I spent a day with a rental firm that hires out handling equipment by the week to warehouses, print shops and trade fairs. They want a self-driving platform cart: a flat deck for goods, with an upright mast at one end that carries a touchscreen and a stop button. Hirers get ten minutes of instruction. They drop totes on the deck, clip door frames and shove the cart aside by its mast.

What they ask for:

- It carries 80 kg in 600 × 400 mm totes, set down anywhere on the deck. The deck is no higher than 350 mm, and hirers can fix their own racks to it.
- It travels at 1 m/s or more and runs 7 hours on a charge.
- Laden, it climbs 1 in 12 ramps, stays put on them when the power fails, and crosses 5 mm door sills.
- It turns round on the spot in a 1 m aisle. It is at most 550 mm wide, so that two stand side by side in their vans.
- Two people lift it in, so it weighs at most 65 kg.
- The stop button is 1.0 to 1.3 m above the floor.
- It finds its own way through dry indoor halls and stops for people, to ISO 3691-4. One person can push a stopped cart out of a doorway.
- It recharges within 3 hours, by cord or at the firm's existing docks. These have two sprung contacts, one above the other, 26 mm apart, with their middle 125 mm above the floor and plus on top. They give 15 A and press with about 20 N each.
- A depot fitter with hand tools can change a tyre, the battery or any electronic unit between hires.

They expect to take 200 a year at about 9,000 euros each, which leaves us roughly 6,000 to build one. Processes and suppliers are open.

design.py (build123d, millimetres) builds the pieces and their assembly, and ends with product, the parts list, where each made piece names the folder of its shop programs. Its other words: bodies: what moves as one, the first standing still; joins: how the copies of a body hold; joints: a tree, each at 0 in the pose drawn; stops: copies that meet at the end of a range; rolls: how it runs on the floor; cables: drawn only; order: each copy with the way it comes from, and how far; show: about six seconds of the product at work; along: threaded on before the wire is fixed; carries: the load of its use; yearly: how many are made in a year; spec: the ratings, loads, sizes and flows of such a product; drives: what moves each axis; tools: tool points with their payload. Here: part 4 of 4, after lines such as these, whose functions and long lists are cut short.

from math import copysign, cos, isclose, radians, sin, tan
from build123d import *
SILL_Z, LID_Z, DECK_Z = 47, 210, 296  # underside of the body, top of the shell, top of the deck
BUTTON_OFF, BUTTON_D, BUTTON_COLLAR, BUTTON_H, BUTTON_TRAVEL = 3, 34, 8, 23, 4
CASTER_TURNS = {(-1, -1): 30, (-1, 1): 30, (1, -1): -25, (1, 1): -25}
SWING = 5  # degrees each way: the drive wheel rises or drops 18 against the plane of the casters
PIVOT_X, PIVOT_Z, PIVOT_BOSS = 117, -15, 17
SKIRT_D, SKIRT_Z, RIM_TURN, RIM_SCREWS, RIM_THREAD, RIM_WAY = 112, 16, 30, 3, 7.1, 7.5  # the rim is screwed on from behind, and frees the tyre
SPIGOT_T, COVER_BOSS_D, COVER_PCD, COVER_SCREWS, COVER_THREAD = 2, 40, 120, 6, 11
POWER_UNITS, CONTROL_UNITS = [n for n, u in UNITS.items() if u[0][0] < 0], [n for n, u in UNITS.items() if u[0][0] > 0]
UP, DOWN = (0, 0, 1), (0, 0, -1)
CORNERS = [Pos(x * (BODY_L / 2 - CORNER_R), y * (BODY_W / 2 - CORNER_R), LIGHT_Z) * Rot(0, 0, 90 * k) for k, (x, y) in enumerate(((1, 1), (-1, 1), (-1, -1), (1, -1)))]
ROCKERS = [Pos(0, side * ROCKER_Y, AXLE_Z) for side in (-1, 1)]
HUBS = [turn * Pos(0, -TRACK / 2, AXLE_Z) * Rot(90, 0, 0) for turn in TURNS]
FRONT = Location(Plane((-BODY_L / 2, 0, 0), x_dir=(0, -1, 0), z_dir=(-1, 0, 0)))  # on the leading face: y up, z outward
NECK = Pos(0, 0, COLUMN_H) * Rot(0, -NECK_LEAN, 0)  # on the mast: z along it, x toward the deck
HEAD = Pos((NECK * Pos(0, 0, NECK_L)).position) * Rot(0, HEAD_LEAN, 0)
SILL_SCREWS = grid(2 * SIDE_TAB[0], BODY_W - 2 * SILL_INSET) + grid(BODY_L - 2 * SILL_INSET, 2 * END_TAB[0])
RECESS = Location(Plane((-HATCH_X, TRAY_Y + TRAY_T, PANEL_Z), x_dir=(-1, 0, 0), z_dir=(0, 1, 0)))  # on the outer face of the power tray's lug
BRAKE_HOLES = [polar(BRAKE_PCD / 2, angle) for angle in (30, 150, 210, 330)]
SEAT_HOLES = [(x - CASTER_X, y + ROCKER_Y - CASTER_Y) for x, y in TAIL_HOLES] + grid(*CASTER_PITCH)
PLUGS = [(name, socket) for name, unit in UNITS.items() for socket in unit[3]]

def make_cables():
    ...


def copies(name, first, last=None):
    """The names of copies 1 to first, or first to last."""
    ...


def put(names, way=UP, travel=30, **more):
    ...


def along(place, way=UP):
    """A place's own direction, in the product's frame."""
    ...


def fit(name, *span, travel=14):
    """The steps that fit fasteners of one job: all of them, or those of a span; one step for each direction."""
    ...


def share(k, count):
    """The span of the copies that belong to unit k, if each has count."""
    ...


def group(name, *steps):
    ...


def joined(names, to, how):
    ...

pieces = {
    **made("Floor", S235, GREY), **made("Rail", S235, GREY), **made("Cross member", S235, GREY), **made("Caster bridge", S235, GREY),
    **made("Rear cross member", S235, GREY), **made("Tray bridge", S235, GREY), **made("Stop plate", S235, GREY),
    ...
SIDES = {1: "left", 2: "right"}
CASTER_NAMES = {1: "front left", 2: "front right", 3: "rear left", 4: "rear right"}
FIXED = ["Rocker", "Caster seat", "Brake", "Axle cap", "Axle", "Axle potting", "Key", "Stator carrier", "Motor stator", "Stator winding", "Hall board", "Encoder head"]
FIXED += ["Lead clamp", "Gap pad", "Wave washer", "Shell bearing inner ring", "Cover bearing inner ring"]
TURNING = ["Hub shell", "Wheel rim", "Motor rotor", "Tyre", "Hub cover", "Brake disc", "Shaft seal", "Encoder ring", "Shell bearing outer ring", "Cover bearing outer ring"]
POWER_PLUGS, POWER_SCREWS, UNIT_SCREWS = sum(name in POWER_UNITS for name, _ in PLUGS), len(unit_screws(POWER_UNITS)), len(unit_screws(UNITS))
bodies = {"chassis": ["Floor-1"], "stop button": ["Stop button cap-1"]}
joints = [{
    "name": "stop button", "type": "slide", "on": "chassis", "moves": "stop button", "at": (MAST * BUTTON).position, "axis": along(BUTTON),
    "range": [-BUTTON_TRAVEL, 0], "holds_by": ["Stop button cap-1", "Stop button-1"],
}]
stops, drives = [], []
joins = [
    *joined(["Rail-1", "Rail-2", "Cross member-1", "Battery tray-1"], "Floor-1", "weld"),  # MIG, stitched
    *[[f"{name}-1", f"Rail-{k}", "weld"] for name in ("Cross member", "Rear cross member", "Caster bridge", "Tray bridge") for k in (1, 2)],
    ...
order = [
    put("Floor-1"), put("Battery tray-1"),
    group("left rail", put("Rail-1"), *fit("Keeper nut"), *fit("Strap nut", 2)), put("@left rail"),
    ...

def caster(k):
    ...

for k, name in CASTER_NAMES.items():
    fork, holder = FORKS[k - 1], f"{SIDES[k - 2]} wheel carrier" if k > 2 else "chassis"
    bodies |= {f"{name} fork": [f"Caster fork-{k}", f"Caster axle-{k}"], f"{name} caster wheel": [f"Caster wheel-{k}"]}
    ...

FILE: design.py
for k, side in SIDES.items():
    hub, carrier = HUBS[k - 1], f"{side} wheel carrier"
    out, inward = along(hub), along(hub, DOWN)
    bushes, buffers, plates, spacers = (copies(name, *share(k, 2)) for name in ("Pivot bush", "Buffer", "Stop plate", "Hall spacer"))
    screws = {name: share(k, count) for name, count in (("Cap", 4), ("Brake", len(BRAKE_HOLES)), ("Seat", len(SEAT_HOLES)), ("Hall", 2), ("Hub", COVER_SCREWS), ("Rim", RIM_SCREWS))}
    bearing = {seat: [f"{seat} bearing {part} ring-{k}" for part in ("inner", "outer")] for seat in ("Shell", "Cover")}
    bodies[carrier] = [f"{name}-{k}" for name in FIXED] + [f"Caster plate-{k + 2}", *bushes, *buffers, *spacers]
    bodies[carrier] += [screw for name in ("Cap", "Brake", "Seat", "Hall") for screw in copies(f"{name} screw, thread lock", *screws[name])]
    bodies[f"{side} wheel"] = [f"{name}-{k}" for name in TURNING] + [screw for name in ("Hub", "Rim") for screw in copies(f"{name} screw, thread lock", *screws[name])]
    joints.insert(k, {  # the floor holds it, under its wheel and its caster
        "name": f"{side} suspension", "type": "hinge", "on": "chassis", "moves": carrier, "at": (ROCKERS[k - 1] * Pos(PIVOT_X, 0, PIVOT_Z)).position, "axis": [0, 1, 0],
        "range": [-SWING, SWING], "holds_by": "load",
    })
    joints.append({"name": f"{side} wheel", "type": "hinge", "on": carrier, "moves": f"{side} wheel", "at": hub.position, "axis": [0, 1, 0]})
    stops += [{"joint": f"{side} suspension", "at": angle, "between": [buffer, plate]} for angle, buffer, plate in zip((-SWING, SWING), buffers, plates)]
    drives.append({"joint": f"{side} wheel", "by": [f"Motor stator-{k}", f"Motor rotor-{k}"], "rated": 6, "peak": 16, "speed": 810, "brake": True})
    joins += [
        *joined([f"Rail trim-{k}", *copies("Strap nut", *share(k, 2))], f"Rail-{k}", "press"), *joined(bushes, f"Rocker-{k}", "press"), *joined([*buffers, f"Lead clamp-{k}"], f"Rocker-{k}", "glue"),
        [f"Cable clip-{k + 2}", f"Rail-{k}", "glue"],
        *[[f"{a}-{k}", f"{b}-{k}", how] for a, b, how in (
            ("Stator carrier", "Axle", "press"), ("Motor stator", "Stator carrier", "press"), ("Axle potting", "Axle", "glue"),
            ("Gap pad", "Hall board", "glue"), ("Encoder head", "Hall board", "solder"), ("Motor rotor", "Hub shell", "glue"), ("Tyre", "Hub shell", "press"),
            ("Shell bearing outer ring", "Hub shell", "press"), ("Cover bearing outer ring", "Hub cover", "press"), ("Shaft seal", "Hub cover", "press"), ("Encoder ring", "Hub cover", "glue"))],
    ]
    order += [
        caster(k), *fit("Caster screw, thread lock", *share(k, 4)),
        group(f"{side} sensors", put(f"Hall board-{k}"), put([f"Encoder head-{k}", f"Gap pad-{k}"], out)),
        group(
            f"{side} stator", put(f"Axle-{k}"), put(f"Key-{k}"), put(f"Stator carrier-{k}", out), put(spacers, inward), put([f"Motor stator-{k}", f"Stator winding-{k}"], inward, 120),
            put(f"@{side} sensors", inward, 90), *fit("Hall screw, thread lock", *screws["Hall"]), {"put": [f"Axle potting-{k}"], "in_place": "poured"}, put(f"Wave washer-{k}", out),
        ),
        group(f"{side} cover", put(f"Hub cover-{k}"), put(bearing["Cover"], out), put(f"Shaft seal-{k}", inward), put(f"Encoder ring-{k}", out)),
        group(
            f"{side} hub motor", put(f"Hub shell-{k}"), put(bearing["Shell"], inward, 50), put(f"Motor rotor-{k}", inward, 40),
            put(f"@{side} stator", inward, 50),  # lowered on a guide, against the magnets' pull; the greased axle slides into the shell's bearing
            put(f"@{side} cover", inward, 90), *fit("Hub screw, thread lock", *screws["Hub"]),
            put(f"Tyre-{k}", out, 60), put(f"Wheel rim-{k}", out), *fit("Rim screw, thread lock", *screws["Rim"], travel=50),
        ),
        group(
            f"{side} rocker", put(f"Rocker-{k}"), put(bushes[0], (0, -1, 0)), put(bushes[1], (0, 1, 0)), put(buffers[0], DOWN), put([buffers[1], f"Lead clamp-{k}"]),
            put([f"Brake-{k}", f"Brake disc-{k}"], out), put(f"@{side} hub motor", out, 80), put(f"Axle cap-{k}", DOWN, 40), *fit("Cap screw, thread lock", *screws["Cap"], travel=22),
            *fit("Brake screw, thread lock", *screws["Brake"], travel=55),  # last, when the disc has centred the brake
            put(f"Caster seat-{k}"), caster(k + 2), *fit("Seat screw, thread lock", *screws["Seat"], travel=22),
        ),
        put(f"@{side} rocker", out, 140), put(f"End washer-{k}", out, 90), *fit("Pivot screw, thread lock", k, k, travel=18),
    ]

TO_DECK, TO_OPERATOR = along(HEAD, (1, 0, 0)), along(HEAD, (-1, 0, 0))
order += [
    group(
        "power", put("Power tray-1"), *fit("Unit nut", POWER_SCREWS), put([f"{name}-1" for name in POWER_UNITS]), *fit("Unit screw, thread lock", POWER_SCREWS, travel=55),
        put(["Main switch-1", "Charging socket-1"], along(RECESS), 35), *fit("Panel nut", 2, travel=32), put(copies("Plug", POWER_PLUGS)),
    ),
    group(
        "control", put("Control tray-1"), *fit("Unit nut", POWER_SCREWS + 1, UNIT_SCREWS), put(copies("Standoff", 4), DOWN), put("Controller board-1"), *fit("Board screw, thread lock"),
        put([f"{name}-1" for name in CONTROL_UNITS]), *fit("Unit screw, thread lock", POWER_SCREWS + 1, UNIT_SCREWS, travel=55),
        put("Service port-1"), *fit("Port screw, thread lock"), put(copies("Plug", POWER_PLUGS + 1, len(PLUGS))),
    ),
    {"put": ["@power"], "path": [[0, 0, 12], [-280, 0, 0]]}, {"put": ["@control"], "path": [[0, 0, 18], [280, 0, 0]]}, *fit("Tray screw, thread lock"),
    put("Battery mat-1", UP, 170), put("Battery-1", UP, 170),
    *[step for k in (1, 2) for step in (group(f"strap {k}", put(f"Battery strap-{k}"), put(copies("Strap pad", *share(k, 2)), DOWN)), put(f"@strap {k}"))], *fit("Strap screw, thread lock"),
    group("dock", put("Charging block-1"), put(copies("Charging contact", 2), along(FRONT)), *fit("Contact screw, thread lock"), *fit("Terminal screw")),
    group(
        "shell", put("Shell-1"), put(copies("Block stud", 2), along(FRONT)), *fit("Shell nut"), *[{"put": [f"Sill nut-{k}"], "path": [[0, 0, 10], [-x / 4, -y / 4, 0]]} for k, (x, y) in enumerate(SILL_SCREWS, 1)],
        *[put(f"{name}-{k}", along(CORNERS[k - 1], (-1, -1, 0)), 80) for name in ("Light lens", "Light strip") for k in (1, 2, 3, 4)], put("@dock", along(FRONT, DOWN)), *fit("Block nut"),
    ),
    put("@shell", UP, 170), *fit("Shell screw, thread lock"), put("Bumper grommet-1", (1, 0, 0), 10), put("Bumper grommet-2", (-1, 0, 0), 10),
    put("Hatch-1", (0, -1, 0)), *fit("Hatch screw, thread lock"), put("Recess trim-1", along(RECESS)),
    put("Bumper-1", (1, 0, 0), 310), put("Bumper-2", (-1, 0, 0), 310),
    group("top", put("Top plate-1"), put("Scanner mount-1"), put("Lidar scanner-1"), *fit("Scanner screw, thread lock"), put("Patch antenna-1"), put(["Antenna socket-1", "Rod antenna-1"]), put("Antenna nut-1", DOWN)),
    put(copies("Deck post", 4)), *fit("Post screw, thread lock", travel=18), {"put": copies("Cable tie", 2), "in_place": "tied"}, put("@top", UP, 90), *fit("Plate screw, thread lock"),
    *[group(f"clamp {k}", put(f"Screen clamp-{k}"), put(f"Clamp pad-{k}", TO_OPERATOR)) for k in (1, 2, 3, 4)],
    group("mast foot", put("Mast foot-1"), *fit("Foot nut")),
    group("mast back", put("Mast back-1"), *fit("Cover nut")),
    group(
        "mast", put("Mast front-1"), put("@mast foot", DOWN), put("Mast cap-1", along(HEAD)), put("@mast back", (1, 0, 0), 140), put("Mast side left-1", (0, -1, 0), 80), put("Mast side right-1", (0, 1, 0), 80),
        put(["Stop button-1", "Stop button cap-1"], along(HEAD), 35), put("Reset button-1", along(HEAD), 35), *fit("Panel nut", 3, 4, travel=32), put("Touchscreen-1", TO_OPERATOR),
        *[{"put": [f"@clamp {k}"], "path": [along(HEAD, (16, 0, 0)), along(HEAD, (0, 0, 45 if k < 3 else -19)), along(HEAD, (40, 0, 0))]} for k in (1, 2, 3, 4)], *fit("Screen screw, thread lock"),
        put("Depth camera-1", along(NECK, (1, 0, 0)), 60), *fit("Camera screw, thread lock"), put("Head cover-1", TO_DECK), put("Neck cover-1", (1, 0, 0)), *fit("Cover screw, thread lock"),
    ),
    *[group(f"rib {k}", put(f"Deck rib-{k}"), put(copies("Rib cap", *share(k, 2)), DOWN)) for k in (1, 2)],
    group(
        "deck", put("Deck plate-1"), put("Mast pad-1", DOWN), put("@rib 1", DOWN), put("@rib 2", DOWN), put("Deck rim-1", DOWN), put(["Mast socket-1", *copies("Cable clip", 2)], DOWN),
        put("@mast"), *fit("Mast screw, thread lock", travel=27), put("Mast grommet-1", DOWN),
    ),
    put("@deck"), *fit("Deck screw, thread lock", travel=18), {"put": ["Mast plug-1"], "path": [[10, 0, 0], [0, 0, -25], [0, -120, 0]]},
]

STRAIGHT = {f"{name} swivel": -turn for name, turn in zip(CASTER_NAMES.values(), CASTER_TURNS.values())}
BACKWARD = {name: turn + 180 for name, turn in STRAIGHT.items()}

product = {
    "name": "Autonomous mobile robot cart, 80 kg",
    "yearly": 200,
    "pieces": pieces,
    "bodies": bodies,
    "joins": joins,
    "joints": joints,
    "stops": stops,
    "drives": drives,
    "tools": [{"on": "Deck plate-1", "at": [0, 0, DECK_Z], "payload_kg": 80}],
    "carries": [{"on": ["Deck plate-1"], "newtons": 785}],
    "rolls": {"along": [1, 0, 0], "wheels": [[f"{side} wheel", f"Tyre-{k}"] for k, side in SIDES.items()] + [[f"{name} caster wheel", f"Caster wheel-{k}"] for k, name in CASTER_NAMES.items()]},

    # Rails: 25.6 V 50 A from the battery, through the main fuse and main switch to the fuse block, which feeds
    #   25.6 V 40 A through the contactor to the motor driver (2 x 18 A at the motors' peak; 10 mm2 cores, both poles); the resistor across the contactor precharges it,
    #   25.6 V 5 A to the converter, 1 A to the controller board (5 V and 3.3 V made on it),
    #   25.6 V 5 A to the safety relay, and from there to the scanner, the contactor's coil, the driver's logic and both brakes (2.4 A while they lift).
    #   12 V 5 A from the converter to the computer (2.75 A with screen and camera) and router (0.4 A).
    # Charge: 15 A from the socket or the dock's bars (4 mm2), through the diode, which keeps both dead, and a 25 A fuse to the battery's side of the main switch.
    #   The charger's plug bridges the socket's third pole to minus, and the safety relay then keeps the drives off. The BMS tells charge and current on the driver's second CAN port.
    # Left and right motor: driver channels 1 and 2, by three 2.5 mm2 FEP cores through the axle.
    # Hall switches, encoder and thermistor of each: the driver's 5 V encoder input, by an eight-core lead beside them.
    # Left and right brake: the driver's brake outputs, by a two-core lead each. Their springs hold the laden cart on a slope of 1 in 7 whenever the power is off.
    # Stop button (two channels) and reset button, down the mast and through its plug, both safety edges and the scanner's two OSSDs: inputs of the safety relay.
    #   It orders a quick stop, then opens the driver's safe torque off, the brakes' supply and the contactor, whose mirror contact must have closed before it starts again.
    #   Holding the reset button with the stop pressed lifts only the brakes, so that the cart can be pushed.
    # The scanner's protective field reaches 1 m ahead; the laden cart stops in 0.6 m from 1.2 m/s. To reverse or dock, the board asks the safety relay for creep:
    #   that picks the short field and sets the driver's safely limited speed of 0.15 m/s, which always holds in reverse.
    # Scanner: Ethernet to the computer. Depth camera and touchscreen: USB from the computer, down the mast.
    # Service port: its RJ45 socket by Ethernet to the router, its USB A socket by USB to the computer.
    # Controller board: CAN to the driver, RS-232 to the computer; it switches the creep input and both pairs of lights.
    # Gyro: on the controller board. There is no fan. Each cable but the single heavy, charging and phase cores has both poles.
    # Ring lugs on the studs, and the slack that lets the top plate and the shell be lifted before unplugging, are left off
    "cables": make_cables(),
    "order": order,
    "show": [
        {"move": STRAIGHT, "light": True, "seconds": 0.5},
        {"move": {"roll": 600}, "seconds": 2},
        {"move": BACKWARD, "seconds": 1},
        {"move": {"roll": -300}, "seconds": 2},
        {"move": {"stop button": -BUTTON_TRAVEL}, "seconds": 0.5},
    ],
    "spec": {"size": [797, 498, 1150], "grams": 55000, "volts": 25.6, "watts": 105, "run_hours": 7},
}
